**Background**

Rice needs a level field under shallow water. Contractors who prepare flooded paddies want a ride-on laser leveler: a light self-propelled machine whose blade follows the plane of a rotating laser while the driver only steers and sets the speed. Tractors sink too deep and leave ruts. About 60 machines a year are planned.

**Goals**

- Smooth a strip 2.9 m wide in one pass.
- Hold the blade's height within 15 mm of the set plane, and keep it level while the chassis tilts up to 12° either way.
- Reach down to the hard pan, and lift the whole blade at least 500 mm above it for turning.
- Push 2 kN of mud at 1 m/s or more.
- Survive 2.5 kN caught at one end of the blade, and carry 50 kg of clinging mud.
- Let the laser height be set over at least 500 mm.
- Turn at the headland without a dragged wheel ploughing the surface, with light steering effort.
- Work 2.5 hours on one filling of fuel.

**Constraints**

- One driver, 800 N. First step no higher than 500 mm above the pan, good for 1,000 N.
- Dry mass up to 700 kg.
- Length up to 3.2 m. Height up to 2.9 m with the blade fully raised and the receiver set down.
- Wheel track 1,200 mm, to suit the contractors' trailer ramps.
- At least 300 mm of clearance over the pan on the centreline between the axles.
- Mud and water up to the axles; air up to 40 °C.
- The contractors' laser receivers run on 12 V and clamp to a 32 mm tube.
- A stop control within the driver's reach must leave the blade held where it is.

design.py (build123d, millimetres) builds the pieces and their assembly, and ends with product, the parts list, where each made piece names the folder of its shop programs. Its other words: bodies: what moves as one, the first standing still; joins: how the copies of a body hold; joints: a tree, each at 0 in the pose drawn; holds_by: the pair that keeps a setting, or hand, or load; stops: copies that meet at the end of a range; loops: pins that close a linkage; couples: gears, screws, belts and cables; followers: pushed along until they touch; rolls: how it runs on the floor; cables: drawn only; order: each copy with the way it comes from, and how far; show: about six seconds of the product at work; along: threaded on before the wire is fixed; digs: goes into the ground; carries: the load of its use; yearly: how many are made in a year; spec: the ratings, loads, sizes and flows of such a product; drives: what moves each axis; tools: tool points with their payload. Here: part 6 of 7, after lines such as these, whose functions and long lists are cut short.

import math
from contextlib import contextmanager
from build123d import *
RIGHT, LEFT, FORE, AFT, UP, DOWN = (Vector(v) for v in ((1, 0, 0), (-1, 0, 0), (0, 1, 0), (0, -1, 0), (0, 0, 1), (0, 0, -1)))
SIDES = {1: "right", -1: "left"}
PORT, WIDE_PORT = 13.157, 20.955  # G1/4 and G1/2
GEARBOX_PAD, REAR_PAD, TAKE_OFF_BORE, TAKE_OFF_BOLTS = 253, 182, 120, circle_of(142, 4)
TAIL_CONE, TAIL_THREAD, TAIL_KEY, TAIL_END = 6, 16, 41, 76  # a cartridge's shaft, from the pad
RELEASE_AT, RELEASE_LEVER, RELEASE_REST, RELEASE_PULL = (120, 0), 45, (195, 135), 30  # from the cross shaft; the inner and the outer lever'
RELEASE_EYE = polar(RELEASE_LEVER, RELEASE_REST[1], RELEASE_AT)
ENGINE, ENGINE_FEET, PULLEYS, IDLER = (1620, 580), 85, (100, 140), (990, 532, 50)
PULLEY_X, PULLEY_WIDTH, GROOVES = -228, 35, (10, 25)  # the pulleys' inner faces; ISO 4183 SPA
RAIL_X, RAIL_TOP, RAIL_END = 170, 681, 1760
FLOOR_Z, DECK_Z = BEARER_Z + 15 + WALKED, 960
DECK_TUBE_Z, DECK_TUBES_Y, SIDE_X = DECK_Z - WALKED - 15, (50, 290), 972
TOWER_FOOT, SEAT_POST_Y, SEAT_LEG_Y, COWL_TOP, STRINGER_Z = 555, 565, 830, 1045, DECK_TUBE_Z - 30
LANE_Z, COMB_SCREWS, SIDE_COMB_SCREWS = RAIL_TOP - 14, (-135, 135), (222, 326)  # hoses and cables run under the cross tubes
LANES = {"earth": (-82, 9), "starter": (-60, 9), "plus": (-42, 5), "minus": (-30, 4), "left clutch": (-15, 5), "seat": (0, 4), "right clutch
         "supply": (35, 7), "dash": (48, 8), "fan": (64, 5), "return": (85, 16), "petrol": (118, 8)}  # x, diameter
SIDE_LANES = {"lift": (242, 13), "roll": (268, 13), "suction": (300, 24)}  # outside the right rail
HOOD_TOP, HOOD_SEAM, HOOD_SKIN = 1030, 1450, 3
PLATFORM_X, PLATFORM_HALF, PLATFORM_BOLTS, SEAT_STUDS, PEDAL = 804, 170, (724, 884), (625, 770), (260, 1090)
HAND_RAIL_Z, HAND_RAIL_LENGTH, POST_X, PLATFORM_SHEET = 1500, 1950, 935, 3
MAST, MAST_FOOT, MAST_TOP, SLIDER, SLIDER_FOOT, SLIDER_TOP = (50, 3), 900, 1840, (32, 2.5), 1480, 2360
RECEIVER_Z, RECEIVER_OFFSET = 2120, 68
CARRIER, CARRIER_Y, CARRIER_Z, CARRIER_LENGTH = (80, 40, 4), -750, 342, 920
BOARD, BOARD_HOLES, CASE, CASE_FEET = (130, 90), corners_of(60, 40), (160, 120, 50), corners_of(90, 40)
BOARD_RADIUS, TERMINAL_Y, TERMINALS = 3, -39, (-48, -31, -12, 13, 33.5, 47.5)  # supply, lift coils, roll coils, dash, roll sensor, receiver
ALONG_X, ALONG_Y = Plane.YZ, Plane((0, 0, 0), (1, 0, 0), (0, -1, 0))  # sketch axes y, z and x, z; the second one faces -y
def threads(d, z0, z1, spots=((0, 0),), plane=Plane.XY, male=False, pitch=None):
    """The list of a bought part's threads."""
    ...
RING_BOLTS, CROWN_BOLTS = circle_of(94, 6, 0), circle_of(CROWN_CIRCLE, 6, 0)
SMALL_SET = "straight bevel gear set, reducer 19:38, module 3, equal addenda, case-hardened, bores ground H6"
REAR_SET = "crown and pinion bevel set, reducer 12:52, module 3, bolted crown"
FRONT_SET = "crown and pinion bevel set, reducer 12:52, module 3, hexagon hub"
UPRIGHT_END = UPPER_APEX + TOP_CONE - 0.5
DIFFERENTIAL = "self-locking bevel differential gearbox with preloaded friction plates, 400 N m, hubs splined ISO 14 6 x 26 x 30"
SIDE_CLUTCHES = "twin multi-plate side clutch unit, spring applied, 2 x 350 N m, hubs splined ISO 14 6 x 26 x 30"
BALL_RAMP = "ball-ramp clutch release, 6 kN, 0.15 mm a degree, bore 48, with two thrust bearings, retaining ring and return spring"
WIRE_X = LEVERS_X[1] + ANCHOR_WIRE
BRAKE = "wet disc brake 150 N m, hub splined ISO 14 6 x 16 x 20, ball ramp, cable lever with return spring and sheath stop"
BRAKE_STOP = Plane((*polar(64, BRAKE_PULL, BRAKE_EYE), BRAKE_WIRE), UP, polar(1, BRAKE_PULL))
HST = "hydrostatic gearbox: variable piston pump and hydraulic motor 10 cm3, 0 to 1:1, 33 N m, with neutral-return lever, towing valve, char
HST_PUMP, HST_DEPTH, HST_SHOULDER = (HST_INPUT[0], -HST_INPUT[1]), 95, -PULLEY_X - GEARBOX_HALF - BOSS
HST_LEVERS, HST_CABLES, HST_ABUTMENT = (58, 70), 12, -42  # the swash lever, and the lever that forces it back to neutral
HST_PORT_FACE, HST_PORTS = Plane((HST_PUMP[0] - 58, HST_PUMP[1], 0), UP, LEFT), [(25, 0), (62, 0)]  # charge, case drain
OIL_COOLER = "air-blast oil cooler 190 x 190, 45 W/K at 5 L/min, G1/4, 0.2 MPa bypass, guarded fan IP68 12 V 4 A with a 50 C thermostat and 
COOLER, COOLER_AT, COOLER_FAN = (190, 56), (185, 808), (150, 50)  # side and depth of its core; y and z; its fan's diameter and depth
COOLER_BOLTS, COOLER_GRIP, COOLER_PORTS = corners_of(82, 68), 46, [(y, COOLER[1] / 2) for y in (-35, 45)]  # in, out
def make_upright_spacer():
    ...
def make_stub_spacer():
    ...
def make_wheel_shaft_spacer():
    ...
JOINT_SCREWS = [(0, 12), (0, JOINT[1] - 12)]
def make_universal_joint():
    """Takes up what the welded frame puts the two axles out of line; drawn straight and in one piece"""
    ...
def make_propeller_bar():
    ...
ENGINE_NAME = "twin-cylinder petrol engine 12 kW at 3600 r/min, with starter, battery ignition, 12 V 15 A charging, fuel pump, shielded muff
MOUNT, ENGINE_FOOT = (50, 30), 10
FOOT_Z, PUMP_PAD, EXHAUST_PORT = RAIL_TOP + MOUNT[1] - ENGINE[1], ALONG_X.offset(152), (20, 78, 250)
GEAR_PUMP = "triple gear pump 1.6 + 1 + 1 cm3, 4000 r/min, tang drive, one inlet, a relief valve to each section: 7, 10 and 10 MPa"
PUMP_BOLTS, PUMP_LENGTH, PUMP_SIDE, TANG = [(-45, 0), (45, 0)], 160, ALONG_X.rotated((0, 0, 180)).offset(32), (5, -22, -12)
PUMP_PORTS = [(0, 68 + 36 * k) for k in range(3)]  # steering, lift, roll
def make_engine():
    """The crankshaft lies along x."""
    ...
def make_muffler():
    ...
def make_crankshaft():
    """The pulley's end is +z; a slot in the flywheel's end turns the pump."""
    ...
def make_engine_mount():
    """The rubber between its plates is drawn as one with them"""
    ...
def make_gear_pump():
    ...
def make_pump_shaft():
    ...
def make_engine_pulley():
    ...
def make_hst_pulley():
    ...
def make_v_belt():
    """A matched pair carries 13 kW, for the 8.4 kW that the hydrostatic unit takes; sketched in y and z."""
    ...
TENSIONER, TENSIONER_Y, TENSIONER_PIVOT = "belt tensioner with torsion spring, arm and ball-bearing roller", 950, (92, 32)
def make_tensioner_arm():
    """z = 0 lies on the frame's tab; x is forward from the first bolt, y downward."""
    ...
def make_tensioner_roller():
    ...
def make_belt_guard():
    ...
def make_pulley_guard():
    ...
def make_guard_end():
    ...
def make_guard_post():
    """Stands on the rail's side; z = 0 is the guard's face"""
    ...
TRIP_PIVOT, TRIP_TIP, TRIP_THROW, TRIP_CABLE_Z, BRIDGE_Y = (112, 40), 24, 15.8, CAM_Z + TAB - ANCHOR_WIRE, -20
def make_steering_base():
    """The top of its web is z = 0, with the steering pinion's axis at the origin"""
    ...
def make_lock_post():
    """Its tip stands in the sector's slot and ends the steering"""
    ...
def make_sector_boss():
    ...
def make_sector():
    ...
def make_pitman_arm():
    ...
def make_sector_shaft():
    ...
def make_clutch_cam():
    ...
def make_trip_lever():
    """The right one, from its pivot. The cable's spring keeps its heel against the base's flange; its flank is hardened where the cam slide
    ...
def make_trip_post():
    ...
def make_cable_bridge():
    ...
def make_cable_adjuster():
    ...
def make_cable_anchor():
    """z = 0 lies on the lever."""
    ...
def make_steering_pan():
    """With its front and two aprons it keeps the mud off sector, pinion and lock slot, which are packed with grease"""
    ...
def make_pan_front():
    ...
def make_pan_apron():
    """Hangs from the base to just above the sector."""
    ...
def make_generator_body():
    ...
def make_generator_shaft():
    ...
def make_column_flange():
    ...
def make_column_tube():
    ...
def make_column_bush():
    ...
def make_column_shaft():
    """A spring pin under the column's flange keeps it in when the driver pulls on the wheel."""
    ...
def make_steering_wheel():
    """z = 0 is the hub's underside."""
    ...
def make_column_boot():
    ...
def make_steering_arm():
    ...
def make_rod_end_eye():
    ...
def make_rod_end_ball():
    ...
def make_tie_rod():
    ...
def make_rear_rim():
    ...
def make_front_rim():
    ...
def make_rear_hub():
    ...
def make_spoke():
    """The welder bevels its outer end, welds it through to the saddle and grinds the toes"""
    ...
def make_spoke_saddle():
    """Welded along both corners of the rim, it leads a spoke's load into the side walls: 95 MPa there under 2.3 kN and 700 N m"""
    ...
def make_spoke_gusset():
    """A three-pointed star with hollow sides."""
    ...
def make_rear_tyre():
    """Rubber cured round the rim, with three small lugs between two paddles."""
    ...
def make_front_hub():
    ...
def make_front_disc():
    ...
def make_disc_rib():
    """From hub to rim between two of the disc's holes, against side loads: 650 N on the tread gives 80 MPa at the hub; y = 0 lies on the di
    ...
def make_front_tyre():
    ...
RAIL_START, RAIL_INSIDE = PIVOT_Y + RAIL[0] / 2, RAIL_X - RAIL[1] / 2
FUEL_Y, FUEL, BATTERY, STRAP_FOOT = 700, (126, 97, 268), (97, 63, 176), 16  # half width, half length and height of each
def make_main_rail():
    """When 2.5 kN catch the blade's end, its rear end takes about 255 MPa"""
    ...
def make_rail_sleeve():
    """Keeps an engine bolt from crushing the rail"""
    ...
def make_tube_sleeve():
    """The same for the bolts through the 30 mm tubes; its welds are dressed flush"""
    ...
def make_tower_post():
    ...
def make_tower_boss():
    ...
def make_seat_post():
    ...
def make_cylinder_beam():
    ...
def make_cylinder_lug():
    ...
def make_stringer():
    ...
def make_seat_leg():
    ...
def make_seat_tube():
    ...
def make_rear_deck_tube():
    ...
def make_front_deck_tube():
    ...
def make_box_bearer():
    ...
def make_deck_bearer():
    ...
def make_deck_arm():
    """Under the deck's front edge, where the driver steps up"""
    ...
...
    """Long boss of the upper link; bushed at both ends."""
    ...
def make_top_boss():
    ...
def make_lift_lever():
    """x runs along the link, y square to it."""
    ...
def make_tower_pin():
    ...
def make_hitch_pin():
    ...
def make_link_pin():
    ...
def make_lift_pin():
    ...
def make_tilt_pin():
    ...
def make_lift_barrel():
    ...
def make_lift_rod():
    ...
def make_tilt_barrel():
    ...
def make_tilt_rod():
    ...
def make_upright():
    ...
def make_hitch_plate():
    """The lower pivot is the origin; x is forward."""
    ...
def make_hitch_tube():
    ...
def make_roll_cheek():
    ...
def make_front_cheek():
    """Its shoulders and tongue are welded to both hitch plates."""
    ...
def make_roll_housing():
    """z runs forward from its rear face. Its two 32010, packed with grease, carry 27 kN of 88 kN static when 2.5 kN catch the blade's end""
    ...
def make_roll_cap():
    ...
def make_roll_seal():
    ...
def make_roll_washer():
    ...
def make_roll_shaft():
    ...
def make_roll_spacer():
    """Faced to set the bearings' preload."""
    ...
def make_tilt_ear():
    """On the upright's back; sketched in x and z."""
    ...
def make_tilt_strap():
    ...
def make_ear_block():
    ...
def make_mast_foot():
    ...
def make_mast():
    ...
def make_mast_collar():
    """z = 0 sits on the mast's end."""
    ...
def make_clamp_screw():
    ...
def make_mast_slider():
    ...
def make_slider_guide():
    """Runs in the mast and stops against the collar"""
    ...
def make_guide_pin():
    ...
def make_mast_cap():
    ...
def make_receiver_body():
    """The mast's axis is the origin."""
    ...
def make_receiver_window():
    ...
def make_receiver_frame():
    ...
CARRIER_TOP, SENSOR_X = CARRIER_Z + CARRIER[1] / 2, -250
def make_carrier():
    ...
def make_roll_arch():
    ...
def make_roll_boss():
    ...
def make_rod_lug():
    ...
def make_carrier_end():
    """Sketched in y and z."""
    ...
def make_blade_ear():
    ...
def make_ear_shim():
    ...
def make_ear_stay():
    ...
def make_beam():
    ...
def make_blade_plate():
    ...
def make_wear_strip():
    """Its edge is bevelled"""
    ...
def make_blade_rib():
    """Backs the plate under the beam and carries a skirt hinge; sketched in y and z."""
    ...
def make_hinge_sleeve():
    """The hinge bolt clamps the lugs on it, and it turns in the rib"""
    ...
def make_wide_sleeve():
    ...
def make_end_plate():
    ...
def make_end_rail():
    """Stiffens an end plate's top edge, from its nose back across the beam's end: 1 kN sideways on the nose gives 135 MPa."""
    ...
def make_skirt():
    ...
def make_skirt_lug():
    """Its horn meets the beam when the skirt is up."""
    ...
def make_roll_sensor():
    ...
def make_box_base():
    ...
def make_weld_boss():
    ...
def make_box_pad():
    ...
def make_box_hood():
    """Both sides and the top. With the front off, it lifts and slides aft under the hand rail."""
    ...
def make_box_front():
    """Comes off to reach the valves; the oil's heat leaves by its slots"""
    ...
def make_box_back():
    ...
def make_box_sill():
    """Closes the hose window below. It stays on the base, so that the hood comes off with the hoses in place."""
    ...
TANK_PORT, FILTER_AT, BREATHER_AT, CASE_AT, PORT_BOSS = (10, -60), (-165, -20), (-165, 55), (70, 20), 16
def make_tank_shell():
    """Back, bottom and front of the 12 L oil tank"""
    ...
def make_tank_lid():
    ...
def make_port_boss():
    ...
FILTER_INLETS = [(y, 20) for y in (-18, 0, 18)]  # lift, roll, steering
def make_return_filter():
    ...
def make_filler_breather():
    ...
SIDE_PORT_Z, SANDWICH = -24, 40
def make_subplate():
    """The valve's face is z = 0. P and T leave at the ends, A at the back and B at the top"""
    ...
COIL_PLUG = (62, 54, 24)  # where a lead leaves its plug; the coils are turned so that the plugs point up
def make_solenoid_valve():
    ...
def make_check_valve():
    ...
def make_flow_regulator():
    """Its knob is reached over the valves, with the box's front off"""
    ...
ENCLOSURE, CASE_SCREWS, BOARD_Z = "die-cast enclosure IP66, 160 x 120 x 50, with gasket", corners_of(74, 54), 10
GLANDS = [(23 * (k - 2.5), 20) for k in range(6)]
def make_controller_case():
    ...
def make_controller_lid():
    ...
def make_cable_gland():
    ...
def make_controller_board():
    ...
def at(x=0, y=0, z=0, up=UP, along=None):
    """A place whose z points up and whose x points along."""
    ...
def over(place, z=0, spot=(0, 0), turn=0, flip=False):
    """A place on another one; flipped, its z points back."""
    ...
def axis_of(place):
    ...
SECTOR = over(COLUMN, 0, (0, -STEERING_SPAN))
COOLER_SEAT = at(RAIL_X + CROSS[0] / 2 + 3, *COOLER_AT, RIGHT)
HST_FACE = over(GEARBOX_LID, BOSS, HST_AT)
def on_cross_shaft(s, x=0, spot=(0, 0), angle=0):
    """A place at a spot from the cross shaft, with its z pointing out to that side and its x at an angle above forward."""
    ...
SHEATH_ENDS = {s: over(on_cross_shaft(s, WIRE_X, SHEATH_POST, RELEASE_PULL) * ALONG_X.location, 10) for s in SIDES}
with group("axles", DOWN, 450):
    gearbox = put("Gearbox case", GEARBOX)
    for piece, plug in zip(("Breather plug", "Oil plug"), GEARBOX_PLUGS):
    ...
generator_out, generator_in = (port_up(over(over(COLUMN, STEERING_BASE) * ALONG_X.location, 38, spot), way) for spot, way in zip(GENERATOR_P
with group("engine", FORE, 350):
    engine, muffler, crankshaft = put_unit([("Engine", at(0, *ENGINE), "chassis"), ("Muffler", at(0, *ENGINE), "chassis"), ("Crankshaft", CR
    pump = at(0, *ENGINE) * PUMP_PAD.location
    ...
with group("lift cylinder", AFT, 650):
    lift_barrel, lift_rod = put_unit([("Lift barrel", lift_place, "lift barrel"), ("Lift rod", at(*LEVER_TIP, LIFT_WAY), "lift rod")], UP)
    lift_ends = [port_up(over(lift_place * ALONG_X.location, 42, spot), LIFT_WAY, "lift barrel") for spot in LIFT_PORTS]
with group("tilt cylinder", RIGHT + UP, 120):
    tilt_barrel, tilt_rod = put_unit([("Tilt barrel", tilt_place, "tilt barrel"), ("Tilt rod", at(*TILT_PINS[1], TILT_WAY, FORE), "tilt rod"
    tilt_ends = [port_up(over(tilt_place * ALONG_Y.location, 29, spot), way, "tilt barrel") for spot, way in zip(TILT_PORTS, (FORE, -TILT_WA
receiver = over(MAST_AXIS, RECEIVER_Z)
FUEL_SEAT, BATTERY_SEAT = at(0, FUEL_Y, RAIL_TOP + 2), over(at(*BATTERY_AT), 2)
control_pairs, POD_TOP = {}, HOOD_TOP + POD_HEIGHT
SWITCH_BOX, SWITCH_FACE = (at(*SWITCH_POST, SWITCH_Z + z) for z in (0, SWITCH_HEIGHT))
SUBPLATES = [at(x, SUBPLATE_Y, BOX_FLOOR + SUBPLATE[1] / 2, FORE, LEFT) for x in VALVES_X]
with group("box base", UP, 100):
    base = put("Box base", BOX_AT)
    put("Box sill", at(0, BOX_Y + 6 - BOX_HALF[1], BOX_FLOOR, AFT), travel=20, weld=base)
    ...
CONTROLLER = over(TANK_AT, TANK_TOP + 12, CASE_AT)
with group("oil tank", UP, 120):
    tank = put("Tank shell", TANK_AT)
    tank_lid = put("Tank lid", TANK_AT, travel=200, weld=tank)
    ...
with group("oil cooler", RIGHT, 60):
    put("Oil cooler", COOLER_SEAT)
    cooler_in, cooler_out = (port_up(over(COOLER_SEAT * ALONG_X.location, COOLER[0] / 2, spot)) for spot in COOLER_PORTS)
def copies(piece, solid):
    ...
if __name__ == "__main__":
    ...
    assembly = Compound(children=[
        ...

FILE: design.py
        *copies("Upright spacer", make_upright_spacer()),  # Upright spacer
        *copies("Stub spacer", make_stub_spacer()),  # Stub spacer
        *copies("Wheel shaft spacer", make_wheel_shaft_spacer()),  # Wheel shaft spacer
        *copies("Universal joint", make_universal_joint()),  # Universal joint
        *copies("Propeller bar", make_propeller_bar()),  # Propeller bar
        *copies("Engine", make_engine()),  # Engine
        *copies("Muffler", make_muffler()),  # Muffler
        *copies("Crankshaft", make_crankshaft()),  # Crankshaft
        *copies("Engine mount", make_engine_mount()),  # Engine mount
        *copies("Gear pump", make_gear_pump()),  # Gear pump
        *copies("Pump shaft", make_pump_shaft()),  # Pump shaft
        *copies("Engine pulley", make_engine_pulley()),  # Engine pulley
        *copies("HST pulley", make_hst_pulley()),  # HST pulley
        *copies("V-belt", make_v_belt()),  # V-belt
        *copies("Tensioner arm", make_tensioner_arm()),  # Tensioner arm
        *copies("Tensioner roller", make_tensioner_roller()),  # Tensioner roller
        *copies("Belt guard", make_belt_guard()),  # Belt guard
        *copies("Pulley guard", make_pulley_guard()),  # Pulley guard
        *copies("Guard end", make_guard_end()),  # Guard end
        *copies("Guard post", make_guard_post()),  # Guard post
        *copies("Steering base", make_steering_base()),  # Steering base
        *copies("Lock post", make_lock_post()),  # Lock post
        *copies("Sector boss", make_sector_boss()),  # Sector boss
        *copies("Sector", make_sector()),  # Sector
        *copies("Pitman arm", make_pitman_arm()),  # Pitman arm
        *copies("Sector shaft", make_sector_shaft()),  # Sector shaft
        *copies("Clutch cam", make_clutch_cam()),  # Clutch cam
        *copies("Trip lever", make_trip_lever()),  # Trip lever
        *copies("Trip post", make_trip_post()),  # Trip post
        *copies("Cable bridge", make_cable_bridge()),  # Cable bridge
        *copies("Cable adjuster", make_cable_adjuster()),  # Cable adjuster
        *copies("Cable anchor", make_cable_anchor()),  # Cable anchor
        *copies("Steering pan", make_steering_pan()),  # Steering pan
        *copies("Pan front", make_pan_front()),  # Pan front
        *copies("Pan apron", make_pan_apron()),  # Pan apron
        *copies("Generator body", make_generator_body()),  # Generator body
        *copies("Generator shaft", make_generator_shaft()),  # Generator shaft
        *copies("Column flange", make_column_flange()),  # Column flange
        *copies("Column tube", make_column_tube()),  # Column tube
        *copies("Column bush", make_column_bush()),  # Column bush
        *copies("Column shaft", make_column_shaft()),  # Column shaft
        *copies("Steering wheel", make_steering_wheel()),  # Steering wheel
        *copies("Column boot", make_column_boot()),  # Column boot
        *copies("Steering arm", make_steering_arm()),  # Steering arm
        *copies("Rod end eye", make_rod_end_eye()),  # Rod end eye
        *copies("Rod end ball", make_rod_end_ball()),  # Rod end ball

        *copies("Tie rod", make_tie_rod()),  # Tie rod
        *copies("Rear rim", make_rear_rim()),  # Rear rim
        *copies("Front rim", make_front_rim()),  # Front rim
        *copies("Rear hub", make_rear_hub()),  # Rear hub
        *copies("Spoke", make_spoke()),  # Spoke
        *copies("Spoke saddle", make_spoke_saddle()),  # Spoke saddle
        *copies("Spoke gusset", make_spoke_gusset()),  # Spoke gusset
        *copies("Rear tyre", make_rear_tyre()),  # Rear tyre
        *copies("Front hub", make_front_hub()),  # Front hub
        *copies("Front disc", make_front_disc()),  # Front disc
        *copies("Disc rib", make_disc_rib()),  # Disc rib
        *copies("Front tyre", make_front_tyre()),  # Front tyre
        *copies("Main rail", make_main_rail()),  # Main rail
        *copies("Rail sleeve", make_rail_sleeve()),  # Rail sleeve
        *copies("Tube sleeve", make_tube_sleeve()),  # Tube sleeve
        *copies("Tower post", make_tower_post()),  # Tower post
        *copies("Tower boss", make_tower_boss()),  # Tower boss
        *copies("Seat post", make_seat_post()),  # Seat post
        *copies("Cylinder beam", make_cylinder_beam()),  # Cylinder beam
        *copies("Cylinder lug", make_cylinder_lug()),  # Cylinder lug
        *copies("Stringer", make_stringer()),  # Stringer
        *copies("Seat leg", make_seat_leg()),  # Seat leg
        *copies("Seat tube", make_seat_tube()),  # Seat tube
        *copies("Rear deck tube", make_rear_deck_tube()),  # Rear deck tube
        *copies("Front deck tube", make_front_deck_tube()),  # Front deck tube
        *copies("Box bearer", make_box_bearer()),  # Box bearer
        *copies("Deck bearer", make_deck_bearer()),  # Deck bearer
        *copies("Deck arm", make_deck_arm()),  # Deck arm
        *copies("Step tube", make_step_tube()),  # Step tube
        *copies("Front floor tube", make_front_floor_tube()),  # Front floor tube
        *copies("Outrigger", make_outrigger()),  # Outrigger
        *copies("Step ledger", make_step_ledger()),  # Step ledger
        *copies("Inner bearer", make_inner_bearer()),  # Inner bearer
        *copies("Middle bearer", make_middle_bearer()),  # Middle bearer
        *copies("Centre bearer", make_centre_bearer()),  # Centre bearer
        *copies("Outer bearer", make_outer_bearer()),  # Outer bearer
        *copies("Hanger tab", make_hanger_tab()),  # Hanger tab
        *copies("Tensioner tab", make_tensioner_tab()),  # Tensioner tab
        *copies("Battery tray", make_battery_tray()),  # Battery tray
        *copies("Tank tray", make_tank_tray()),  # Tank tray
        *copies("Hose comb", make_hose_comb()),  # Hose comb
        *copies("Side comb", make_side_comb()),  # Side comb
        *copies("Hood hoop", make_hood_hoop()),  # Hood hoop
        *copies("Hood cleat", make_hood_cleat()),  # Hood cleat
        *copies("Console cleat", make_console_cleat()),  # Console cleat
        *copies("Step band", make_step_band()),  # Step band
        *copies("Side tube", make_side_tube()),  # Side tube
        *copies("Foot hoop", make_foot_hoop()),  # Foot hoop
        *copies("Foot plate", make_foot_plate()),  # Foot plate
        *copies("Rack post", make_rack_post()),  # Rack post
        *copies("Rack head", make_rack_head()),  # Rack head
        *copies("Marker arm", make_marker_arm()),  # Marker arm
        *copies("Marker rod", make_marker_rod()),  # Marker rod
        *copies("Platform", make_platform()),  # Platform
        *copies("Platform cheek", make_platform_cheek()),  # Platform cheek
        *copies("Rail post", make_rail_post()),  # Rail post
        *copies("Cross rail", make_cross_rail()),  # Cross rail
        *copies("Inner hoop", make_inner_hoop()),  # Inner hoop
        *copies("Side hoop", make_side_hoop()),  # Side hoop
        *copies("Tube cap", make_tube_cap()),  # Tube cap
        *copies("Marker cap", make_marker_cap()),  # Marker cap
        *copies("Floor grommet", make_floor_grommet()),  # Floor grommet
        *copies("Console grommet", make_console_grommet()),  # Console grommet
        *copies("Floor", make_floor()),  # Floor
        *copies("Deck", make_deck()),  # Deck
        *copies("Seat cowl", make_seat_cowl()),  # Seat cowl
        *copies("Tank cover", make_tank_cover()),  # Tank cover
        *copies("Console", make_console()),  # Console
        *copies("Hood", make_hood()),  # Hood
        *copies("Dash pod", make_dash_pod()),  # Dash pod
        *copies("Switch box", make_switch_box()),  # Switch box
        *copies("Switch plate", make_switch_plate()),  # Switch plate
        *copies("Switch post", make_switch_post()),  # Switch post
        *copies("Post socket", make_post_socket()),  # Post socket
        *copies("Deck tread", make_deck_tread()),  # Deck tread
        *copies("Floor mat", make_floor_mat()),  # Floor mat
        *copies("Step grating", make_step_grating()),  # Step grating
        *copies("Seat", make_seat()),  # Seat
        *copies("Battery", make_battery()),  # Battery
        *copies("Fuel tank", make_fuel_tank()),  # Fuel tank
        *copies("Filler neck", make_filler_neck()),  # Filler neck
        *copies("Filler mouth", make_filler_mouth()),  # Filler mouth
        *copies("Filler grommet", make_filler_grommet()),  # Filler grommet
        *copies("Filler stay", make_filler_stay()),  # Filler stay
        *copies("Battery strap", make_battery_strap()),  # Battery strap
        *copies("Tank strap", make_tank_strap()),  # Tank strap
        *copies("Control housing", make_control_housing()),  # Control housing
        *copies("Control hub", make_control_hub()),  # Control hub
        *copies("Speed lever", make_speed_lever()),  # Speed lever
        *copies("Throttle lever", make_throttle_lever()),  # Throttle lever
        *copies("Speed grip", make_speed_grip()),  # Speed grip
        *copies("Ball knob", make_ball_knob()),  # Ball knob
        *copies("Pedal housing", make_pedal_housing()),  # Pedal housing
        *copies("Pedal", make_pedal()),  # Pedal
        *copies("Panel nut M12", make_panel_nut_m12()),  # Panel nut M12
        *copies("Panel nut M22", make_panel_nut_m22()),  # Panel nut M22
        *copies("Toggle switch", make_toggle_switch()),  # Toggle switch
        *copies("Grade lamp", make_grade_lamp()),  # Grade lamp
        *copies("Key switch", make_key_switch()),  # Key switch
        *copies("Stop button", make_stop_button()),  # Stop button
        *copies("Link", make_link()),  # Link
        *copies("Upper link", make_upper_link()),  # Upper link
        *copies("Link boss", make_link_boss()),  # Link boss
        *copies("Rocker tube", make_rocker_tube()),  # Rocker tube
        *copies("Top boss", make_top_boss()),  # Top boss
        *copies("Lift lever", make_lift_lever()),  # Lift lever
        *copies("Tower pin", make_tower_pin()),  # Tower pin
        *copies("Hitch pin", make_hitch_pin()),  # Hitch pin
        *copies("Link pin", make_link_pin()),  # Link pin
        *copies("Lift pin", make_lift_pin()),  # Lift pin
        *copies("Tilt pin", make_tilt_pin()),  # Tilt pin
        *copies("Lift barrel", make_lift_barrel()),  # Lift barrel
        *copies("Lift rod", make_lift_rod()),  # Lift rod
        *copies("Tilt barrel", make_tilt_barrel()),  # Tilt barrel
        *copies("Tilt rod", make_tilt_rod()),  # Tilt rod
        *copies("Upright", make_upright()),  # Upright
        *copies("Hitch plate", make_hitch_plate()),  # Hitch plate
        *copies("Hitch tube", make_hitch_tube()),  # Hitch tube
        *copies("Roll cheek", make_roll_cheek()),  # Roll cheek
        *copies("Front cheek", make_front_cheek()),  # Front cheek
        *copies("Roll housing", make_roll_housing()),  # Roll housing
        *copies("Roll cap", make_roll_cap()),  # Roll cap
        *copies("Roll seal", make_roll_seal()),  # Roll seal
        *copies("Roll washer", make_roll_washer()),  # Roll washer
        *copies("Roll shaft", make_roll_shaft()),  # Roll shaft
        *copies("Roll spacer", make_roll_spacer()),  # Roll spacer
        *copies("Tilt ear", make_tilt_ear()),  # Tilt ear
        *copies("Tilt strap", make_tilt_strap()),  # Tilt strap
        *copies("Ear block", make_ear_block()),  # Ear block
        *copies("Mast foot", make_mast_foot()),  # Mast foot
        *copies("Mast", make_mast()),  # Mast
        *copies("Mast collar", make_mast_collar()),  # Mast collar
        *copies("Clamp screw", make_clamp_screw()),  # Clamp screw
        *copies("Mast slider", make_mast_slider()),  # Mast slider
        *copies("Slider guide", make_slider_guide()),  # Slider guide
        *copies("Guide pin", make_guide_pin()),  # Guide pin
        *copies("Mast cap", make_mast_cap()),  # Mast cap
        *copies("Receiver body", make_receiver_body()),  # Receiver body
        *copies("Receiver window", make_receiver_window()),  # Receiver window
        *copies("Receiver frame", make_receiver_frame()),  # Receiver frame
        *copies("Carrier", make_carrier()),  # Carrier
        *copies("Roll arch", make_roll_arch()),  # Roll arch
        *copies("Roll boss", make_roll_boss()),  # Roll boss
        *copies("Rod lug", make_rod_lug()),  # Rod lug
        *copies("Carrier end", make_carrier_end()),  # Carrier end
        *copies("Blade ear", make_blade_ear()),  # Blade ear
        *copies("Ear shim", make_ear_shim()),  # Ear shim
        *copies("Ear stay", make_ear_stay()),  # Ear stay
        *copies("Beam", make_beam()),  # Beam
        *copies("Blade plate", make_blade_plate()),  # Blade plate
        *copies("Wear strip", make_wear_strip()),  # Wear strip
        *copies("Blade rib", make_blade_rib()),  # Blade rib
        *copies("Hinge sleeve", make_hinge_sleeve()),  # Hinge sleeve
        *copies("Wide sleeve", make_wide_sleeve()),  # Wide sleeve
        *copies("End plate", make_end_plate()),  # End plate
        *copies("End rail", make_end_rail()),  # End rail
        *copies("Skirt", make_skirt()),  # Skirt
        *copies("Skirt lug", make_skirt_lug()),  # Skirt lug
        *copies("Roll sensor", make_roll_sensor()),  # Roll sensor
        *copies("Box base", make_box_base()),  # Box base
        *copies("Weld boss", make_weld_boss()),  # Weld boss
        *copies("Box pad", make_box_pad()),  # Box pad
        *copies("Box hood", make_box_hood()),  # Box hood
        *copies("Box front", make_box_front()),  # Box front
        *copies("Box back", make_box_back()),  # Box back
        *copies("Box sill", make_box_sill()),  # Box sill
        *copies("Tank shell", make_tank_shell()),  # Tank shell
        *copies("Tank lid", make_tank_lid()),  # Tank lid
        *copies("Port boss", make_port_boss()),  # Port boss
        *copies("Return filter", make_return_filter()),  # Return filter
        *copies("Filler breather", make_filler_breather()),  # Filler breather
        *copies("Subplate", make_subplate()),  # Subplate
        *copies("Solenoid valve", make_solenoid_valve()),  # Solenoid valve
        *copies("Check valve", make_check_valve()),  # Check valve
        *copies("Flow regulator", make_flow_regulator()),  # Flow regulator
        *copies("Controller case", make_controller_case()),  # Controller case
        *copies("Controller lid", make_controller_lid()),  # Controller lid
        *copies("Cable gland", make_cable_gland()),  # Cable gland
        *copies("Controller board", make_controller_board()),  # Controller board
    ])


# ---------------------------------------------------------------- the product

def hinge(body, on, point, axis, name=None, **more):
    return {"name": name or body, "type": "hinge", "on": on, "moves": body, "at": tuple(point), "axis": tuple(axis), **more}


def geared(follows, drive, between, ratio, **more):
    return {"follows": follows, "drive": drive, "ratio": ratio, "between": between, **more}


def ratio(stage):
    return stage[2] / stage[1]


def cable(d, *way, finish="black rubber"):
    """A hose or cable through points and places; it passes a place along its z. A name says which body carries what follows."""
    body, stations = "chassis", []
    for item in way:
        if isinstance(item, str):
            body = item
        else:
            stations.append((body, item.position, axis_of(item)) if isinstance(item, Location) else (body, Vector(item), None))
    points, through = [point for _, point, _ in stations], []
    for (body, point, axis), before, after in zip(stations, points[:1] + points, points[1:] + points[-1:]):
        head = sum(((b - a).normalized() for a, b in ((before, point), (point, after)) if a != b), Vector()).normalized()
        through.append([body, tuple(point), tuple(axis * math.copysign(1, axis.dot(head)) if axis else head)])
    return {"d": d, "finish": finish, "through": through}


BLACK, WHITE, GREEN, GREY, MUD = "#26262a paint", "#eeeae2 paint", "#3f524e paint", "#55585b paint", "#6b6057 paint"
SHELL, BLUE, TYRE, ALLOY = "#ecebe6 plastic", "#27357f plastic", "#45413e rubber", "#77756f paint"
LIFT_RANGE, ROLL_RANGE = [-9, 46], [-15, 15]  # each ends within a degree of its cylinder's stroke
SLIDER_RANGE = [MAST_TOP + 28 - RECEIVER_Z, MAST_TOP - SLIDER_FOOT - 30]


def lane(name, *stations):
    """Along the frame, through the combs"""
    return [at({**LANES, **SIDE_LANES}[name][0], y, LANE_Z, FORE) for y in stations]


def from_controller(k):
    """From the board's k-th terminal through its gland, and down behind the tank."""
    x, z = GLANDS[k]
    inside = [(TERMINALS[k], TERMINAL_Y + 2, BOARD_Z + 6), (x, 8 - CASE[1] / 2, z), (x, -25 - CASE[1] / 2, z)]
    return [*[CONTROLLER * at(*point, AFT) for point in inside], at(CASE_AT[0] + x, -85, 1255, DOWN)]


def coil_plug(valve, s):
    x, y, z = COIL_PLUG
    return SUBPLATES[valve] * at(s * x, y, z + 2 * SANDWICH, FORE)


def under_switch(spot, depth):
    return over(SWITCH_FACE, -depth, spot, flip=True)


def up_the_post(x, y):
    """Over the right rail, and up through the switch box's post."""
    u, v = SWITCH_POST[0] + x, SWITCH_POST[1] + y
    return [*[at(w, v, RAIL_TOP + 9, RIGHT) for w in (RAIL_INSIDE, u - 32)], at(u, v, SOCKET_FOOT + 11), at(u, v, SWITCH_Z)]


def from_pedal(k):
    """From the pedal's crank, down through its sheath stop and the floor."""
    x, y = PEDAL[0] + PEDAL_WIRES[k], PEDAL[1] - PEDAL_CRANK
    return ["pedal", at(x, y, FLOOR_Z + CONTROL_AXIS + PEDAL_EYE[1] - 5), "chassis", *[at(x, y, FLOOR_Z + z) for z in (SHEATH_STOP[0], -10)]]


def to_hst(lever):
    return [HST_FACE * at(HST_LEVERS[lever], y, HST_CABLES, FORE) for y in (HST_ABUTMENT - 20, -6)]


def clutch_cable(s):
    """From a trip lever through its adjuster, and through the adjuster on the rear case to that side's release lever; the wire is drawn at its sheath's size"""
    side, x = SIDES[s], s * TRIP_TIP
    return cable(5, f"{side} trip", SECTOR * at(x, TRIP_PIVOT[1] - 4, TRIP_CABLE_Z, FORE), "chassis", *[SECTOR * at(x, BRIDGE_Y + y, TRIP_CABLE_Z, FORE) for y in (5, -32)],
                 (s * 22, 1238, 555), *lane(f"{side} clutch", 1150, 600, 490), (s * 66, 390, 642), over(SHEATH_ENDS[s], 24), over(SHEATH_ENDS[s], -22),
                 f"{side} release", over(on_cross_shaft(s, WIRE_X, RELEASE_EYE, RELEASE_PULL) * ALONG_X.location, 4))


def console_hole(x, y=0):
    return at(x, CABLE_HOLE + y, HOOD_TOP, DOWN)


lift_valve, roll_valve = valve_ends
plus_post, minus_post = (BATTERY_SEAT * at(x + 7.5, y, BATTERY[2] + 11, RIGHT) for x, y in BATTERY_POSTS)
lift_return, roll_return, steering_return = (return_filter * at(46, *spot, RIGHT) for spot in FILTER_INLETS)
key_terminals, stop_terminals = at(*KEY_SWITCH, POD_TOP - BUTTON_DEPTH, DOWN), under_switch(STOP_BUTTON, BUTTON_DEPTH)
STARTER, SPLICE = (-90, ENGINE[0] + 95, ENGINE[1] + 187), over(SWITCH_BOX, 14, (0, -5))

# Oil: three open-centre circuits, each with its own pump section and relief valve
#   steering  5.4 L/min,  7 MPa   pump - generator - charge port of the hydrostatic unit - its case - cooler - filter
#   lift      3.3 L/min, 10 MPa   pump - flow regulator - valve - filter; a counterbalance valve holds the cylinder and meters its fall
#   roll      3.3 L/min, 10 MPa   likewise
# A regulator passes what its knob sets and spills the rest to T at the load's pressure. At 1 L/min the blade rises 52 mm/s, 8 in the 0.15 s of a laser reading
# and the valve's lag; at 1.2 L/min its ends roll 6 to 9 in a pulse of 50 ms. Both stay within the band of 10 each way.
# At rated pull the hydrostatic unit puts 1.7 kW into the oil, which warms 11 K on its way through, and the other circuits 0.3 kW.
# Cooler and tank shed 52 W/K, so the oil stays within 40 K of the air.
# The suction hose has a bore of 16 mm (1 m/s), and the two from the unit's case through the cooler one of 10 mm, to spare its shaft seals;
# the others are wire-braided, for 22 MPa.
HOSES = [
    cable(24, tank_out, (15, -135, 1066), (48, -230, 950), (58, -240, 790), (66, -140, 684), at(66, 40, 674, FORE), (90, 190, 690), (180, 300, 702), (270, 390, 684), *lane("suction", 490, 1190), (325, 1400, 610), pump_in),
    cable(13, steering_feed, (221, 1480, 600), (219, 1415, 670), (165, 1394, 722), (85, 1398, 738), generator_in),
    cable(13, generator_out, (75, 1320, 600), *lane("return", 1200, 865), (72, 760, 615), (-40, 680, 578), (-125, 695, 566), hst_charge),
    cable(16, hst_drain, (-165, 665, 574), (-60, 628, 598), (55, 600, 628), *lane("return", 520, 490), (100, 418, 700), (185, 365, 760), cooler_in),
    cable(16, cooler_out, (180, 360, 840), (90, 345, 802), (0, 285, 760), (-60, 195, 712), at(-66, 100, LANE_Z, FORE), (-66, -150, 655), (-60, -320, 745), (-48, -295, 930), (-28, -135, 1050),
          (-60, -84, 1120), (-135, -104, 1195), at(FILTER_AT[0] + 18, -110, 1235), steering_return),
    cable(13, lift_feed, (250, 1400, 610), *lane("lift", 1190, 490), (220, 420, 692), (150, 355, 715), (30, 270, 712), at(-44, 100, LANE_Z + 10, FORE), (-44, -140, 672), (-44, -265, 750), (-44, -235, 920), (-44, -135, 992), lift_valve["P"]),
    cable(13, roll_feed, (282, 1400, 610), *lane("roll", 1190, 490), (250, 410, 712), (180, 322, 738), (118, 190, 712), at(93, 40, LANE_Z, FORE), (93, -150, 660), (90, -290, 740), (88, -262, 900), (92, -195, 975), (130, -130, 992), roll_valve["P"]),
    cable(13, roll_valve["T"], (0, -92, 1027), (-95, -96, 1030), (-150, -102, 1085), at(FILTER_AT[0], -98, 1255), roll_return),
    cable(13, lift_valve["T"], at(-180, -98, 1070), at(FILTER_AT[0] - 18, -98, 1255), lift_return),
    cable(13, lift_valve["A"], (-88, -150, 995), (-72, -235, 890), (-66, -170, 780), (-62, -20, 830), "lift barrel", lift_ends[1]),
    cable(13, lift_valve["B"], (-105, -140, 1045), (-85, -300, 900), (-85, -240, 700), (-88, -70, 740), (-90, 60, 830), "lift barrel", (-85, 230, 872), lift_ends[0]),
    cable(13, roll_valve["A"], (100, -160, 1010), (80, -370, 1000), "hitch", (75, -520, 890), (80, -575, 700), (125, -680, 595), "tilt barrel", tilt_ends[1]),
    cable(15, roll_valve["B"], (100, -140, 1045), (200, -260, 965), (300, -420, 935), "hitch", (365, -540, 910), (350, -595, 835), "tilt barrel", (175, -595, 710), tilt_ends[0]),
    cable(8, FUEL_SEAT * at(90, FUEL[1], 16, FORE), *lane("petrol", 870, 1265), (122, 1345, 735), (100, 1490, 805), at(60, 1532, ENGINE[1] + 240, RIGHT)),  # petrol
]
BOWDEN_CABLES = [
    cable(7, at(-CONTROLS_X, CONTROL_Y, HOOD_TOP), at(-CONTROLS_X, CONTROL_Y, 780), *[at(-137, y, LANE_Z, FORE) for y in (1220, 1050)], *to_hst(0)),
    cable(6, at(CONTROLS_X, CONTROL_Y, HOOD_TOP), (CONTROLS_X, 1350, 940), (110, 1480, 880), at(60, 1532, ENGINE[1] + 270, RIGHT)),
    # The pedal puts the brake on and forces the swash, and the speed lever with it, back to neutral, where they stay.
    cable(5, *from_pedal(0), over(brake_stop, 24), over(brake_stop, -14), "brake lever", over(brake_stop, -57)),
    cable(6, *from_pedal(1), *[at(x, PEDAL[1] - PEDAL_CRANK, 697, LEFT) for x in (170, -40)], (-100, 1030, 668), *to_hst(1)),
    *[clutch_cable(s) for s in SIDES],
]

# Supply rails and what hangs on them
#   12 V, 100 A  battery 35 Ah, charged with 15 A by the engine: starter, by the red and black 16 mm2 cables
#   12 V, 15 A   fuse link on the plus post - stop button - key switch - J1 of the controller, 2 x 1.5 mm2, and through the seat's switch the ignition;
#                minus returns by its own wire
#                the oil cooler's fan, 4 A, is fed from the key switch through its own fuse and thermostat, 2 x 1 mm2
#                the starter's solenoid is fed from the key switch through the pedal's switch, so the engine starts only braked and in neutral
#                the stop button cuts ignition and coils; the valves centre and the counterbalance valves hold the blade
#   12 V, 10 A   behind the board's fuse: lift coils (J2, Q1 and Q2) and roll coils (J3, Q3 and Q4), 2.5 A each and two at a time, 3 x 0.75 mm2;
#                laser receiver 0.2 A (J6, three inputs); roll sensor 60 mA (J5, serial); grade lamps 20 mA (J4, Q5 to Q7)
#   5 V, 0.1 A   regulator on the board: processor, and the inputs of the three toggle switches (J4)
WIRES = [
    cable(9, plus_post, (-130, 360, 790), (-66, 425, 695), *lane("starter", 490, 1220), (-100, 1400, 705), (-135, 1540, 775), (-140, 1670, 805), (-110, 1710, 808), at(*STARTER), finish="#b02820 rubber"),
    cable(9, minus_post, (-145, 418, 790), (-92, 440, 695), *lane("earth", 490, 1220), at(-100, ENGINE[0] - 115, 660, FORE)),
    cable(5, plus_post, (-125, 345, 800), (-48, 425, 700), *lane("plus", 490, 1150), (-10, 1240, 695), *up_the_post(-3, 4), stop_terminals, finish="#b02820 rubber"),
    cable(4, minus_post, (-130, 425, 810), (-36, 448, 700), *lane("minus", 490, 1240), (-42, 1318, 735), (-34, 1372, 900), console_hole(-9, -4), key_terminals),
    cable(4, *[at(BRAKE_CABLE_HOLE[0], BRAKE_CABLE_HOLE[1] + 5, FLOOR_Z + z) for z in (SHEATH_STOP[0], -10)], (192, 1082, 698), (148, 1098, 692), at(132, 1130, LANE_Z, FORE), at(132, 1200, LANE_Z, FORE), (85, 1315, 725), (50, 1365, 900),
          console_hole(9, -6), key_terminals),
    cable(4, at(*SEAT_WIRE, COWL_TOP, DOWN), at(0, 818, 950, DOWN), at(0, 818, 705, DOWN), *lane("seat", 860, 1240), (-50, 1325, 735), (-26, 1380, 900), console_hole(0, -9), key_terminals),
    cable(4, key_terminals, console_hole(-8, 4), (34, 1378, 900), (70, 1320, 740), *up_the_post(3, 6), stop_terminals),
    cable(6, key_terminals, console_hole(0, 9), (-30, 1410, 950), (-135, 1520, 915), (-140, 1660, 860), (-80, 1715, 828), at(STARTER[0] + 30, *STARTER[1:])),
    cable(5, key_terminals, console_hole(0), (12, 1392, 900), (58, 1345, 760), (64, 1290, 685), *lane("fan", 1225, 490), (70, 435, 730), (140, 420, 800), (250, 370, 808),
          COOLER_SEAT * at(COOLER_FAN[0] / 2 + 4, 0, COOLER[1] + 30, RIGHT)),
    cable(7, *from_controller(0), (30, -100, 1110), (35, -135, 1068), (38, -190, 950), (38, -200, 780), (36, -110, 675), *lane("supply", 40, 600, 1240), (50, 1325, 730), (40, 1385, 900), console_hole(8, 2), key_terminals),
    cable(8, *from_controller(3), (62, -100, 1110), (58, -135, 1068), (68, -185, 950), (50, -180, 790), (48, -100, 685), *lane("dash", 40, 600, 1160), (80, 1235, 686), *up_the_post(0, -5), SPLICE),
    *[cable(2.5, SPLICE, under_switch(spot, depth)) for spots, depth in ((SWITCHES, SWITCH_DEPTH), (LAMPS, LAMP_DEPTH)) for spot in spots],
    cable(6, *from_controller(1), (5, -85, 1130), (-30, -40, 1085), (-38, 70, 1096), coil_plug(0, -1)),
    cable(6, *from_controller(2), (100, -80, 1130), (140, -40, 1088), (160, 70, 1096), coil_plug(1, -1)),
    *[cable(5, coil_plug(valve, -1), over(coil_plug(valve, 0), 42) * ALONG_X.location, coil_plug(valve, 1)) for valve in (0, 1)],
    cable(8, *from_controller(4), (50, -112, 1140), (-40, -112, 1095), (-70, -145, 1068), (-55, -300, 950), "hitch", (-60, -480, 845), (-70, -620, 735), (-190, -700, 690),
          "blade", (-280, -742, 580), at(SENSOR_X, CARRIER_Y, CARRIER_TOP + 40)),
    cable(7, *from_controller(5), (128, -100, 1110), (132, -135, 1068), (170, -170, 990), (240, -160, 950), (285, -140, 1050), (290, -125, 1200), (300, -30, 1390),
          (335, 22, 1500), (400, 22, 1548), (452, 22, 1495), (400, 22, 1445), (335, 20, 1490), at(322, DECK_TUBES_Y[0], HAND_RAIL_Z + 22, FORE), (310, 76, 1480), (285, 60, 1395), (258, 30, 1440), (290, 18, 1490),
          (305, -45, 1380), (240, -190, 1225), (175, -300, 1192), "hitch", (117, -430, 1291), (41, -540, 1470), "slider", (0, -600, 1783), receiver * at(0, RECEIVER_OFFSET, -28)),
]
CABLES = HOSES + BOWDEN_CABLES + WIRES

product = {
    "name": "Ride-on laser leveler for paddy fields",
    "yearly": 60,
    "pieces": {
        "Bolt M6x20": {"bought": "ISO4017 M6x20"},
        "Bolt M8x12": {"bought": "ISO4017 M8x12"},
        "Bolt M8x16": {"bought": "ISO4017 M8x16"},
        "Bolt M8x20": {"bought": "ISO4017 M8x20"},
        "Bolt M8x35": {"bought": "ISO4017 M8x35"},
        "Bolt M8x45": {"bought": "ISO4017 M8x45"},
        "Bolt M8x60": {"bought": "ISO4017 M8x60"},
        "Bolt M10x20": {"bought": "ISO4017 M10x20"},
        "Bolt M10x25": {"bought": "ISO4017 M10x25"},
        "Bolt M10x30": {"bought": "ISO4017 M10x30"},
        "Bolt M10x35": {"bought": "ISO4017 M10x35"},
        "Bolt M10x70": {"bought": "ISO4017 M10x70"},
        "Bolt M12x25": {"bought": "ISO4017 M12x25"},
        "Bolt M12x35": {"bought": "ISO4017 M12x35"},
        "Bolt M12x45": {"bought": "ISO4017 M12x45"},
        "Cap screw M3x6": {"bought": "ISO4762 M3x6"},
        "Cap screw M4x12": {"bought": "ISO4762 M4x12"},
        "Cap screw M5x20": {"bought": "ISO4762 M5x20"},
        "Cap screw M5x130": {"bought": "valve stack screw M5 x 130, 12.9, of a bolt kit for ISO 4401-03", "material": "steel", "finish": "blackened steel", "threads": threads(5, -108, -130, male=True)},
        "Cap screw M8x12": {"bought": "ISO4762 M8x12"},
        "Cap screw M8x16": {"bought": "ISO4762 M8x16"},
        "Flush screw M8x25": {"bought": "ISO10642 M8x25"},
        "Tapping screw": {"bought": "TAPPING 4.8x19"},
        "Long tapping screw": {"bought": "TAPPING 4.8x25"},
        "Flange screw M6x16": {"bought": "button head screw with collar ISO 7380-2 M6 x 16", "material": "steel", "finish": "zinc steel", "threads": threads(6, 0, -16, male=True)},
        "Knob screw M6x16": {"bought": "star knob 32 mm with steel stud M6 x 16 and captive washer", "material": "steel", "finish": "black plastic", "grams": 18, "threads": threads(6, 0, -16, male=True)},
        "Clinch nut M6": {"bought": "CLINCH M6"},
        "Lock nut M5": {"bought": "ISO7040 M5"},
        "Lock nut M8": {"bought": "ISO7040 M8"},
        "Lock nut M10": {"bought": "ISO7040 M10"},
        "Lock nut M12": {"bought": "ISO7040 M12"},
        "Nut M12": {"bought": "ISO4032 M12"},
        "Pin washer": {"bought": "ISO7089 M20"},
        "End washer M12": {"bought": "heavy washer 13 x 42 x 4, zinc plated steel", "material": "steel", "finish": "zinc steel"},
        "End washer M8": {"bought": "heavy washer 8.4 x 30 x 3, zinc plated steel", "material": "steel", "finish": "zinc steel"},
        "Pivot bush": {"bought": "self-lubricating bronze bush 20 x 24 r6 x 20", "material": "bronze", "finish": "bronze"},
        "Bearing 6204 inner": {"bought": "BEARING 6204"},
        "Bearing 6204 outer": {"bought": "BEARING 6204"},
        "Bearing 6205 inner": {"bought": "BEARING 6205"},
        "Bearing 6205 outer": {"bought": "BEARING 6205"},
        "Bearing 6207 inner": {"bought": "ball bearing 6207-2RS, 35 x 72 x 17", "material": "steel", "finish": "steel"},
        "Bearing 6207 outer": {"bought": "ball bearing 6207-2RS, 35 x 72 x 17", "material": "steel", "finish": "steel"},
        "Bearing 6008 inner": {"bought": "ball bearing 6008, 40 x 68 x 15", "material": "steel", "finish": "steel"},
        "Bearing 6008 outer": {"bought": "ball bearing 6008, 40 x 68 x 15", "material": "steel", "finish": "steel"},
        "Bearing 32005 inner": {"bought": "tapered roller bearing 32005, 25 x 47 x 15", "material": "steel", "finish": "steel"},
        "Bearing 32005 outer": {"bought": "tapered roller bearing 32005, 25 x 47 x 15", "material": "steel", "finish": "steel"},
        "Bearing 30206 inner": {"bought": "tapered roller bearing 30206, 30 x 62 x 17.25", "material": "steel", "finish": "steel"},
        "Bearing 30206 outer": {"bought": "tapered roller bearing 30206, 30 x 62 x 17.25", "material": "steel", "finish": "steel"},
        "Bearing 32010 inner": {"bought": "tapered roller bearing 32010, 50 x 80 x 20", "material": "steel", "finish": "steel"},
        "Bearing 32010 outer": {"bought": "tapered roller bearing 32010, 50 x 80 x 20", "material": "steel", "finish": "steel"},
        "Bearing 32912 inner": {"bought": "tapered roller bearing 32912, 60 x 85 x 17", "material": "steel", "finish": "steel"},
        "Bearing 32912 outer": {"bought": "tapered roller bearing 32912, 60 x 85 x 17", "material": "steel", "finish": "steel"},
        "Shaft nut M25": {"bought": "self-locking slotted shaft nut M25 x 1.5, 38 x 9", "material": "steel", "finish": "blackened steel", "threads": threads(25, 0, 9)},
        "Shaft nut M60": {"bought": "self-locking slotted shaft nut M60 x 2, 80 x 11", "material": "steel", "finish": "blackened steel", "threads": threads(60, 0, 11)},
        "Mesh shim": {"bought": "shim ring DIN 988 25 x 35, 0.5 to 1.5 thick to suit the mesh", "material": "steel", "finish": "steel"},
        "Cone shim 25": {"bought": "bearing shim ring 25 x 32, 0.5 to 2 thick to suit the end play", "material": "steel", "finish": "steel"},
        "Cone shim 30": {"bought": "bearing shim ring 30 x 38, 0.5 to 2 thick to suit the end play", "material": "steel", "finish": "steel"},
        "Float shim 47": {"bought": "shim ring DIN 988 37 x 47, 0.5 to 1.5 thick to suit the end float", "material": "steel", "finish": "steel"},

        "Float shim 68": {"bought": "shim ring DIN 988 55 x 68, 0.5 to 1.5 thick to suit the end float", "material": "steel", "finish": "steel"},
        "Grease seal": {"bought": "radial shaft seal 32 x 42 x 4, NBR, without spring", "material": "rubber NBR", "finish": "black rubber"},
        "Grease nipple": {"bought": "grease nipple DIN 71412 A M6", "material": "steel", "finish": "zinc steel", "threads": threads(6, 0, -5.5, male=True)},
        "Spindle O-ring": {"bought": "ORING 20x2"},
        "Swivel seal": {"bought": "multi-lip mud shaft seal 70 x 85 x 8, NBR", "material": "rubber NBR", "finish": "black rubber"},
        "Head cap": {"bought": "sealing end cap 47 x 7, NBR on steel", "material": "rubber NBR", "finish": "black rubber"},
        "Shaft seal": {"bought": "radial shaft seal 20 x 47 x 7, NBR", "material": "rubber NBR", "finish": "black rubber"},
        "Front mud seal": {"bought": "multi-lip mud shaft seal 40 x 62 x 8, NBR", "material": "rubber NBR", "finish": "black rubber"},
        "Rear mud seal": {"bought": "multi-lip mud shaft seal 45 x 72 x 8, NBR", "material": "rubber NBR", "finish": "black rubber"},
        "Key 6x18": {"bought": "parallel key DIN 6885 A 6 x 6 x 18", "material": "steel", "finish": "steel"},
        "Key 6x20": {"bought": "parallel key DIN 6885 A 6 x 6 x 20", "material": "steel", "finish": "steel"},
        "Key 6x25": {"bought": "parallel key DIN 6885 A 6 x 6 x 25", "material": "steel", "finish": "steel"},
        "Key 6x32": {"bought": "parallel key DIN 6885 A 6 x 6 x 32", "material": "steel", "finish": "steel"},
        "Key 8x25": {"bought": "parallel key DIN 6885 A 8 x 7 x 25", "material": "steel", "finish": "steel"},
        "Key 8x36": {"bought": "parallel key DIN 6885 A 8 x 7 x 36", "material": "steel", "finish": "steel"},
        "Dowel": {"bought": "ISO2338 8x20"},
        "Spring pin": {"bought": "slotted spring pin ISO 8752 5 x 32", "material": "spring steel", "finish": "blackened steel"},
        "Joint pin": {"bought": "slotted spring pin ISO 8752 12 x 24", "material": "spring steel", "finish": "blackened steel"},
        "Set screw": {"bought": "ISO4026 M8x10"},
        "Oil plug": {"bought": "taper screw plug DIN 906 M16 x 1.5", "material": "steel", "finish": "zinc steel", "threads": threads(16, 0, -10, male=True)},
        "Breather plug": {"bought": "breather plug with taper thread M16 x 1.5", "material": "brass", "finish": "brass", "threads": threads(16, 0, -10, male=True)},
        "Hose adaptor": {"bought": "hydraulic adaptor G1/4 with bonded seal and 60 degree cone, 35 MPa", "material": "steel", "finish": "zinc steel", "threads": threads(PORT, 0, -9, male=True)},
        "Hose elbow": {"bought": "adjustable hydraulic elbow G1/4 with bonded seal and 60 degree cone, 35 MPa", "material": "steel", "finish": "zinc steel", "threads": threads(PORT, 0, -9, male=True)},
        "Suction elbow": {"bought": "adjustable elbow G1/2 with bonded seal, 16 mm hose tail and clip", "material": "steel", "finish": "zinc steel", "threads": threads(WIDE_PORT, 0, -12, male=True)},
        "Gearbox case": {"folder": "gearbox_case", "material": "aluminium A356", "finish": ALLOY},
        "Gearbox cover": {"folder": "gearbox_cover", "material": "aluminium A356", "finish": ALLOY},
        "Rear case": {"folder": "rear_case", "material": "aluminium A356", "finish": ALLOY},
        "Rear cover": {"folder": "rear_cover", "material": "aluminium A356", "finish": ALLOY},
        "Final case": {"folder": "final_case", "material": "aluminium A356", "finish": ALLOY},
        "Final cover": {"folder": "final_cover", "material": "aluminium A356", "finish": ALLOY},
        "Kingpin head": {"folder": "kingpin_head", "material": "aluminium A356", "finish": ALLOY},
        "Knuckle": {"folder": "knuckle", "material": "aluminium A356", "finish": ALLOY},
        "Knuckle cover": {"folder": "knuckle_cover", "material": "aluminium A356", "finish": ALLOY},
        "Head cover": {"folder": "head_cover", "material": "aluminium 6061-T6", "finish": ALLOY},
        "Kingpin": {"folder": "kingpin", "material": "alloy steel 42CrMo4", "finish": "steel"},
        "Swivel housing": {"folder": "swivel_housing", "material": "structural steel S355", "finish": BLACK},
        "Take-off cartridge": {"folder": "take_off_cartridge", "material": "aluminium 6061-T6", "finish": ALLOY},
        "Pinion cartridge": {"folder": "pinion_cartridge", "material": "aluminium 6061-T6", "finish": ALLOY},
        "Axle flange": {"folder": "axle_flange", "material": "structural steel S355", "finish": BLACK},
        "Head flange": {"folder": "head_flange", "material": "structural steel S355", "finish": BLACK},
        "Final flange": {"folder": "final_flange", "material": "structural steel S355", "finish": BLACK},
        "Axle tube": {"folder": "axle_tube", "material": "structural steel S355", "finish": BLACK},
        "Axle hanger": {"folder": "axle_hanger", "material": "structural steel S355", "finish": BLACK},
        "Hanger shim": {"folder": "hanger_shim", "material": "galvanised steel DX51D", "finish": "zinc steel"},
        "Input pinion": {"folder": "input_pinion", "material": "case-hardening steel 16MnCr5", "finish": "steel"},
        "Input gear": {"folder": "input_gear", "material": "case-hardening steel 16MnCr5", "finish": "steel"},
        "Counter pinion": {"folder": "counter_pinion", "material": "case-hardening steel 16MnCr5", "finish": "steel"},
        "Ring gear": {"folder": "ring_gear", "material": "case-hardening steel 16MnCr5", "finish": "steel"},
        "Final pinion": {"folder": "final_pinion", "material": "case-hardening steel 16MnCr5", "finish": "steel"},
        "Final gear": {"folder": "final_gear", "material": "case-hardening steel 16MnCr5", "finish": "steel"},
        "Bevel pinion": {"bought": SMALL_SET, "material": "steel", "finish": "steel"},
        "Bevel wheel": {"bought": SMALL_SET, "material": "steel", "finish": "steel"},
        "Rear pinion shaft": {"bought": REAR_SET, "material": "steel", "finish": "steel", "threads": threads(25, REAR_PAD + TAIL_THREAD, REAR_PAD + TAIL_CONE, male=True)},
        "Rear crown": {"bought": REAR_SET, "material": "steel", "finish": "steel", "threads": threads(8, 34, 23, CROWN_BOLTS)},
        "Upright pinion shaft": {"bought": FRONT_SET, "material": "steel", "finish": "steel", "threads": threads(8, UPRIGHT_END, UPRIGHT_END - 16)},
        "Front crown": {"bought": FRONT_SET, "material": "steel", "finish": "steel"},
        "Differential case": {"bought": DIFFERENTIAL, "material": "steel", "finish": "blackened steel", "grams": 4200, "threads": threads(8, 70, 56, RING_BOLTS)},
        "Differential side gear": {"bought": DIFFERENTIAL, "material": "steel", "finish": "steel"},
        "Side clutches": {"bought": SIDE_CLUTCHES, "material": "steel", "finish": "blackened steel", "grams": 5200},
        "Ramp plate": {"bought": BALL_RAMP, "material": "steel", "finish": "blackened steel"},
        "Ramp ring": {"bought": BALL_RAMP, "material": "steel", "finish": "steel"},
        "Release spindle": {"folder": "release_spindle", "material": "alloy steel 42CrMo4", "finish": "zinc steel"},
        "Release lever": {"folder": "release_lever", "material": "structural steel S355", "finish": "zinc steel"},
        "Sheath post": {"folder": "sheath_post", "material": "structural steel S355", "finish": "zinc steel"},
        "Brake housing": {"bought": BRAKE, "material": "aluminium", "finish": "aluminium", "grams": 600, "threads": threads(8, 0, -12, plane=BRAKE_STOP)},
        "Brake lever": {"bought": BRAKE, "material": "steel", "finish": "zinc steel"},
        "Brake discs": {"bought": BRAKE, "material": "steel", "finish": "steel", "grams": 300},
        "HST housing": {"bought": HST, "material": "aluminium", "finish": "aluminium", "grams": 7000, "threads": threads(PORT, 0, -12, HST_PORTS, HST_PORT_FACE)},
        "HST motor shaft": {"bought": HST, "material": "steel", "finish": "steel", "grams": 1500, "threads": threads(8, -52.5, -36)},
        "HST pump shaft": {"bought": HST, "material": "steel", "finish": "steel", "grams": 1500, "threads": threads(8, HST_SHOULDER + PULLEY_WIDTH - 0.5, HST_SHOULDER + PULLEY_WIDTH - 16.5)},
        "Oil cooler": {"bought": OIL_COOLER, "material": "aluminium", "finish": "black paint", "grams": 3200, "threads": threads(PORT, COOLER[0] / 2, COOLER[0] / 2 - 12, COOLER_PORTS, ALONG_X)},
        "Cooler bracket": {"folder": "cooler_bracket", "material": "mild steel S235", "finish": BLACK},
        "Cooler boss": {"folder": "weld_boss", "material": "structural steel S355", "finish": BLACK},
        "Countershaft": {"folder": "countershaft", "material": "alloy steel 42CrMo4", "finish": "steel"},
        "Take-off shaft": {"folder": "take_off_shaft", "material": "alloy steel 42CrMo4", "finish": "steel"},
        "Half shaft": {"folder": "half_shaft", "material": "alloy steel 42CrMo4", "finish": "steel"},
        "Side shaft": {"folder": "side_shaft", "material": "alloy steel 42CrMo4", "finish": "steel"},
        "Rear wheel shaft": {"folder": "rear_wheel_shaft", "material": "alloy steel 42CrMo4", "finish": "steel"},
        "Stub axle": {"folder": "stub_axle", "material": "alloy steel 42CrMo4", "finish": "steel"},
        "Thrust spacer": {"folder": "thrust_spacer", "material": "structural steel S355", "finish": "steel"},
        "Pinion spacer": {"folder": "pinion_spacer", "material": "structural steel S355", "finish": "steel"},
        "Pinion collar": {"folder": "pinion_collar", "material": "structural steel S355", "finish": "steel"},
        "Upright spacer": {"folder": "upright_spacer", "material": "structural steel S355", "finish": "steel"},
        "Stub spacer": {"folder": "stub_spacer", "material": "structural steel S355", "finish": "steel"},
        "Wheel shaft spacer": {"folder": "wheel_shaft_spacer", "material": "structural steel S355", "finish": "steel"},
        "Universal joint": {"bought": "universal joint DIN 808, 20 x 40 x 108, needle bearings, keyways and boot", "material": "steel", "finish": "blackened steel", "grams": 750, "threads": threads(8, -20, -10, JOINT_SCREWS, ALONG_X)},
        "Propeller bar": {"folder": "propeller_bar", "material": "alloy steel 42CrMo4", "finish": "zinc steel"},
        "Engine": {"bought": ENGINE_NAME, "material": "aluminium", "finish": "dark grey paint", "grams": 35000, "threads": threads(8, 0, -16, PUMP_BOLTS, PUMP_PAD)},
        "Muffler": {"bought": ENGINE_NAME, "material": "steel", "finish": "dark grey paint", "grams": 3000},
        "Crankshaft": {"bought": ENGINE_NAME, "material": "steel", "finish": "steel", "grams": 4000, "threads": threads(8, PULLEY_WIDTH - PULLEY_X - 0.5, PULLEY_WIDTH - PULLEY_X - 16.5)},
        "Engine mount": {"bought": "bonded rubber bobbin 50 x 30, a steel plate with an M10 thread at each end", "material": "steel", "finish": "black rubber", "grams": 130, "threads": threads(10, 0, 12) + threads(10, MOUNT[1], MOUNT[1] - 12)},
        "Gear pump": {"bought": GEAR_PUMP, "material": "aluminium", "finish": "aluminium", "grams": 2400, "threads": threads(PORT, 0, -14, PUMP_PORTS, PUMP_SIDE) + threads(WIDE_PORT, PUMP_LENGTH, PUMP_LENGTH - 14)},
        "Pump shaft": {"bought": GEAR_PUMP, "material": "steel", "finish": "steel"},
        "Engine pulley": {"bought": "V-pulley SPA 100, two grooves, bore 25 with keyway", "material": "cast iron", "finish": "blackened steel"},
        "HST pulley": {"bought": "V-pulley SPA 140, two grooves, bore 20 with keyway", "material": "cast iron", "finish": "blackened steel"},
        "V-belt": {"bought": "cogged V-belt XPA 1982", "material": "rubber CR", "finish": "black rubber"},
        "Tensioner arm": {"bought": TENSIONER, "material": "steel", "finish": "zinc steel"},
        "Tensioner roller": {"bought": TENSIONER, "material": "steel", "finish": "black plastic", "grams": 200},
        "Belt guard": {"folder": "belt_guard", "material": "mild steel S235", "finish": BLACK},
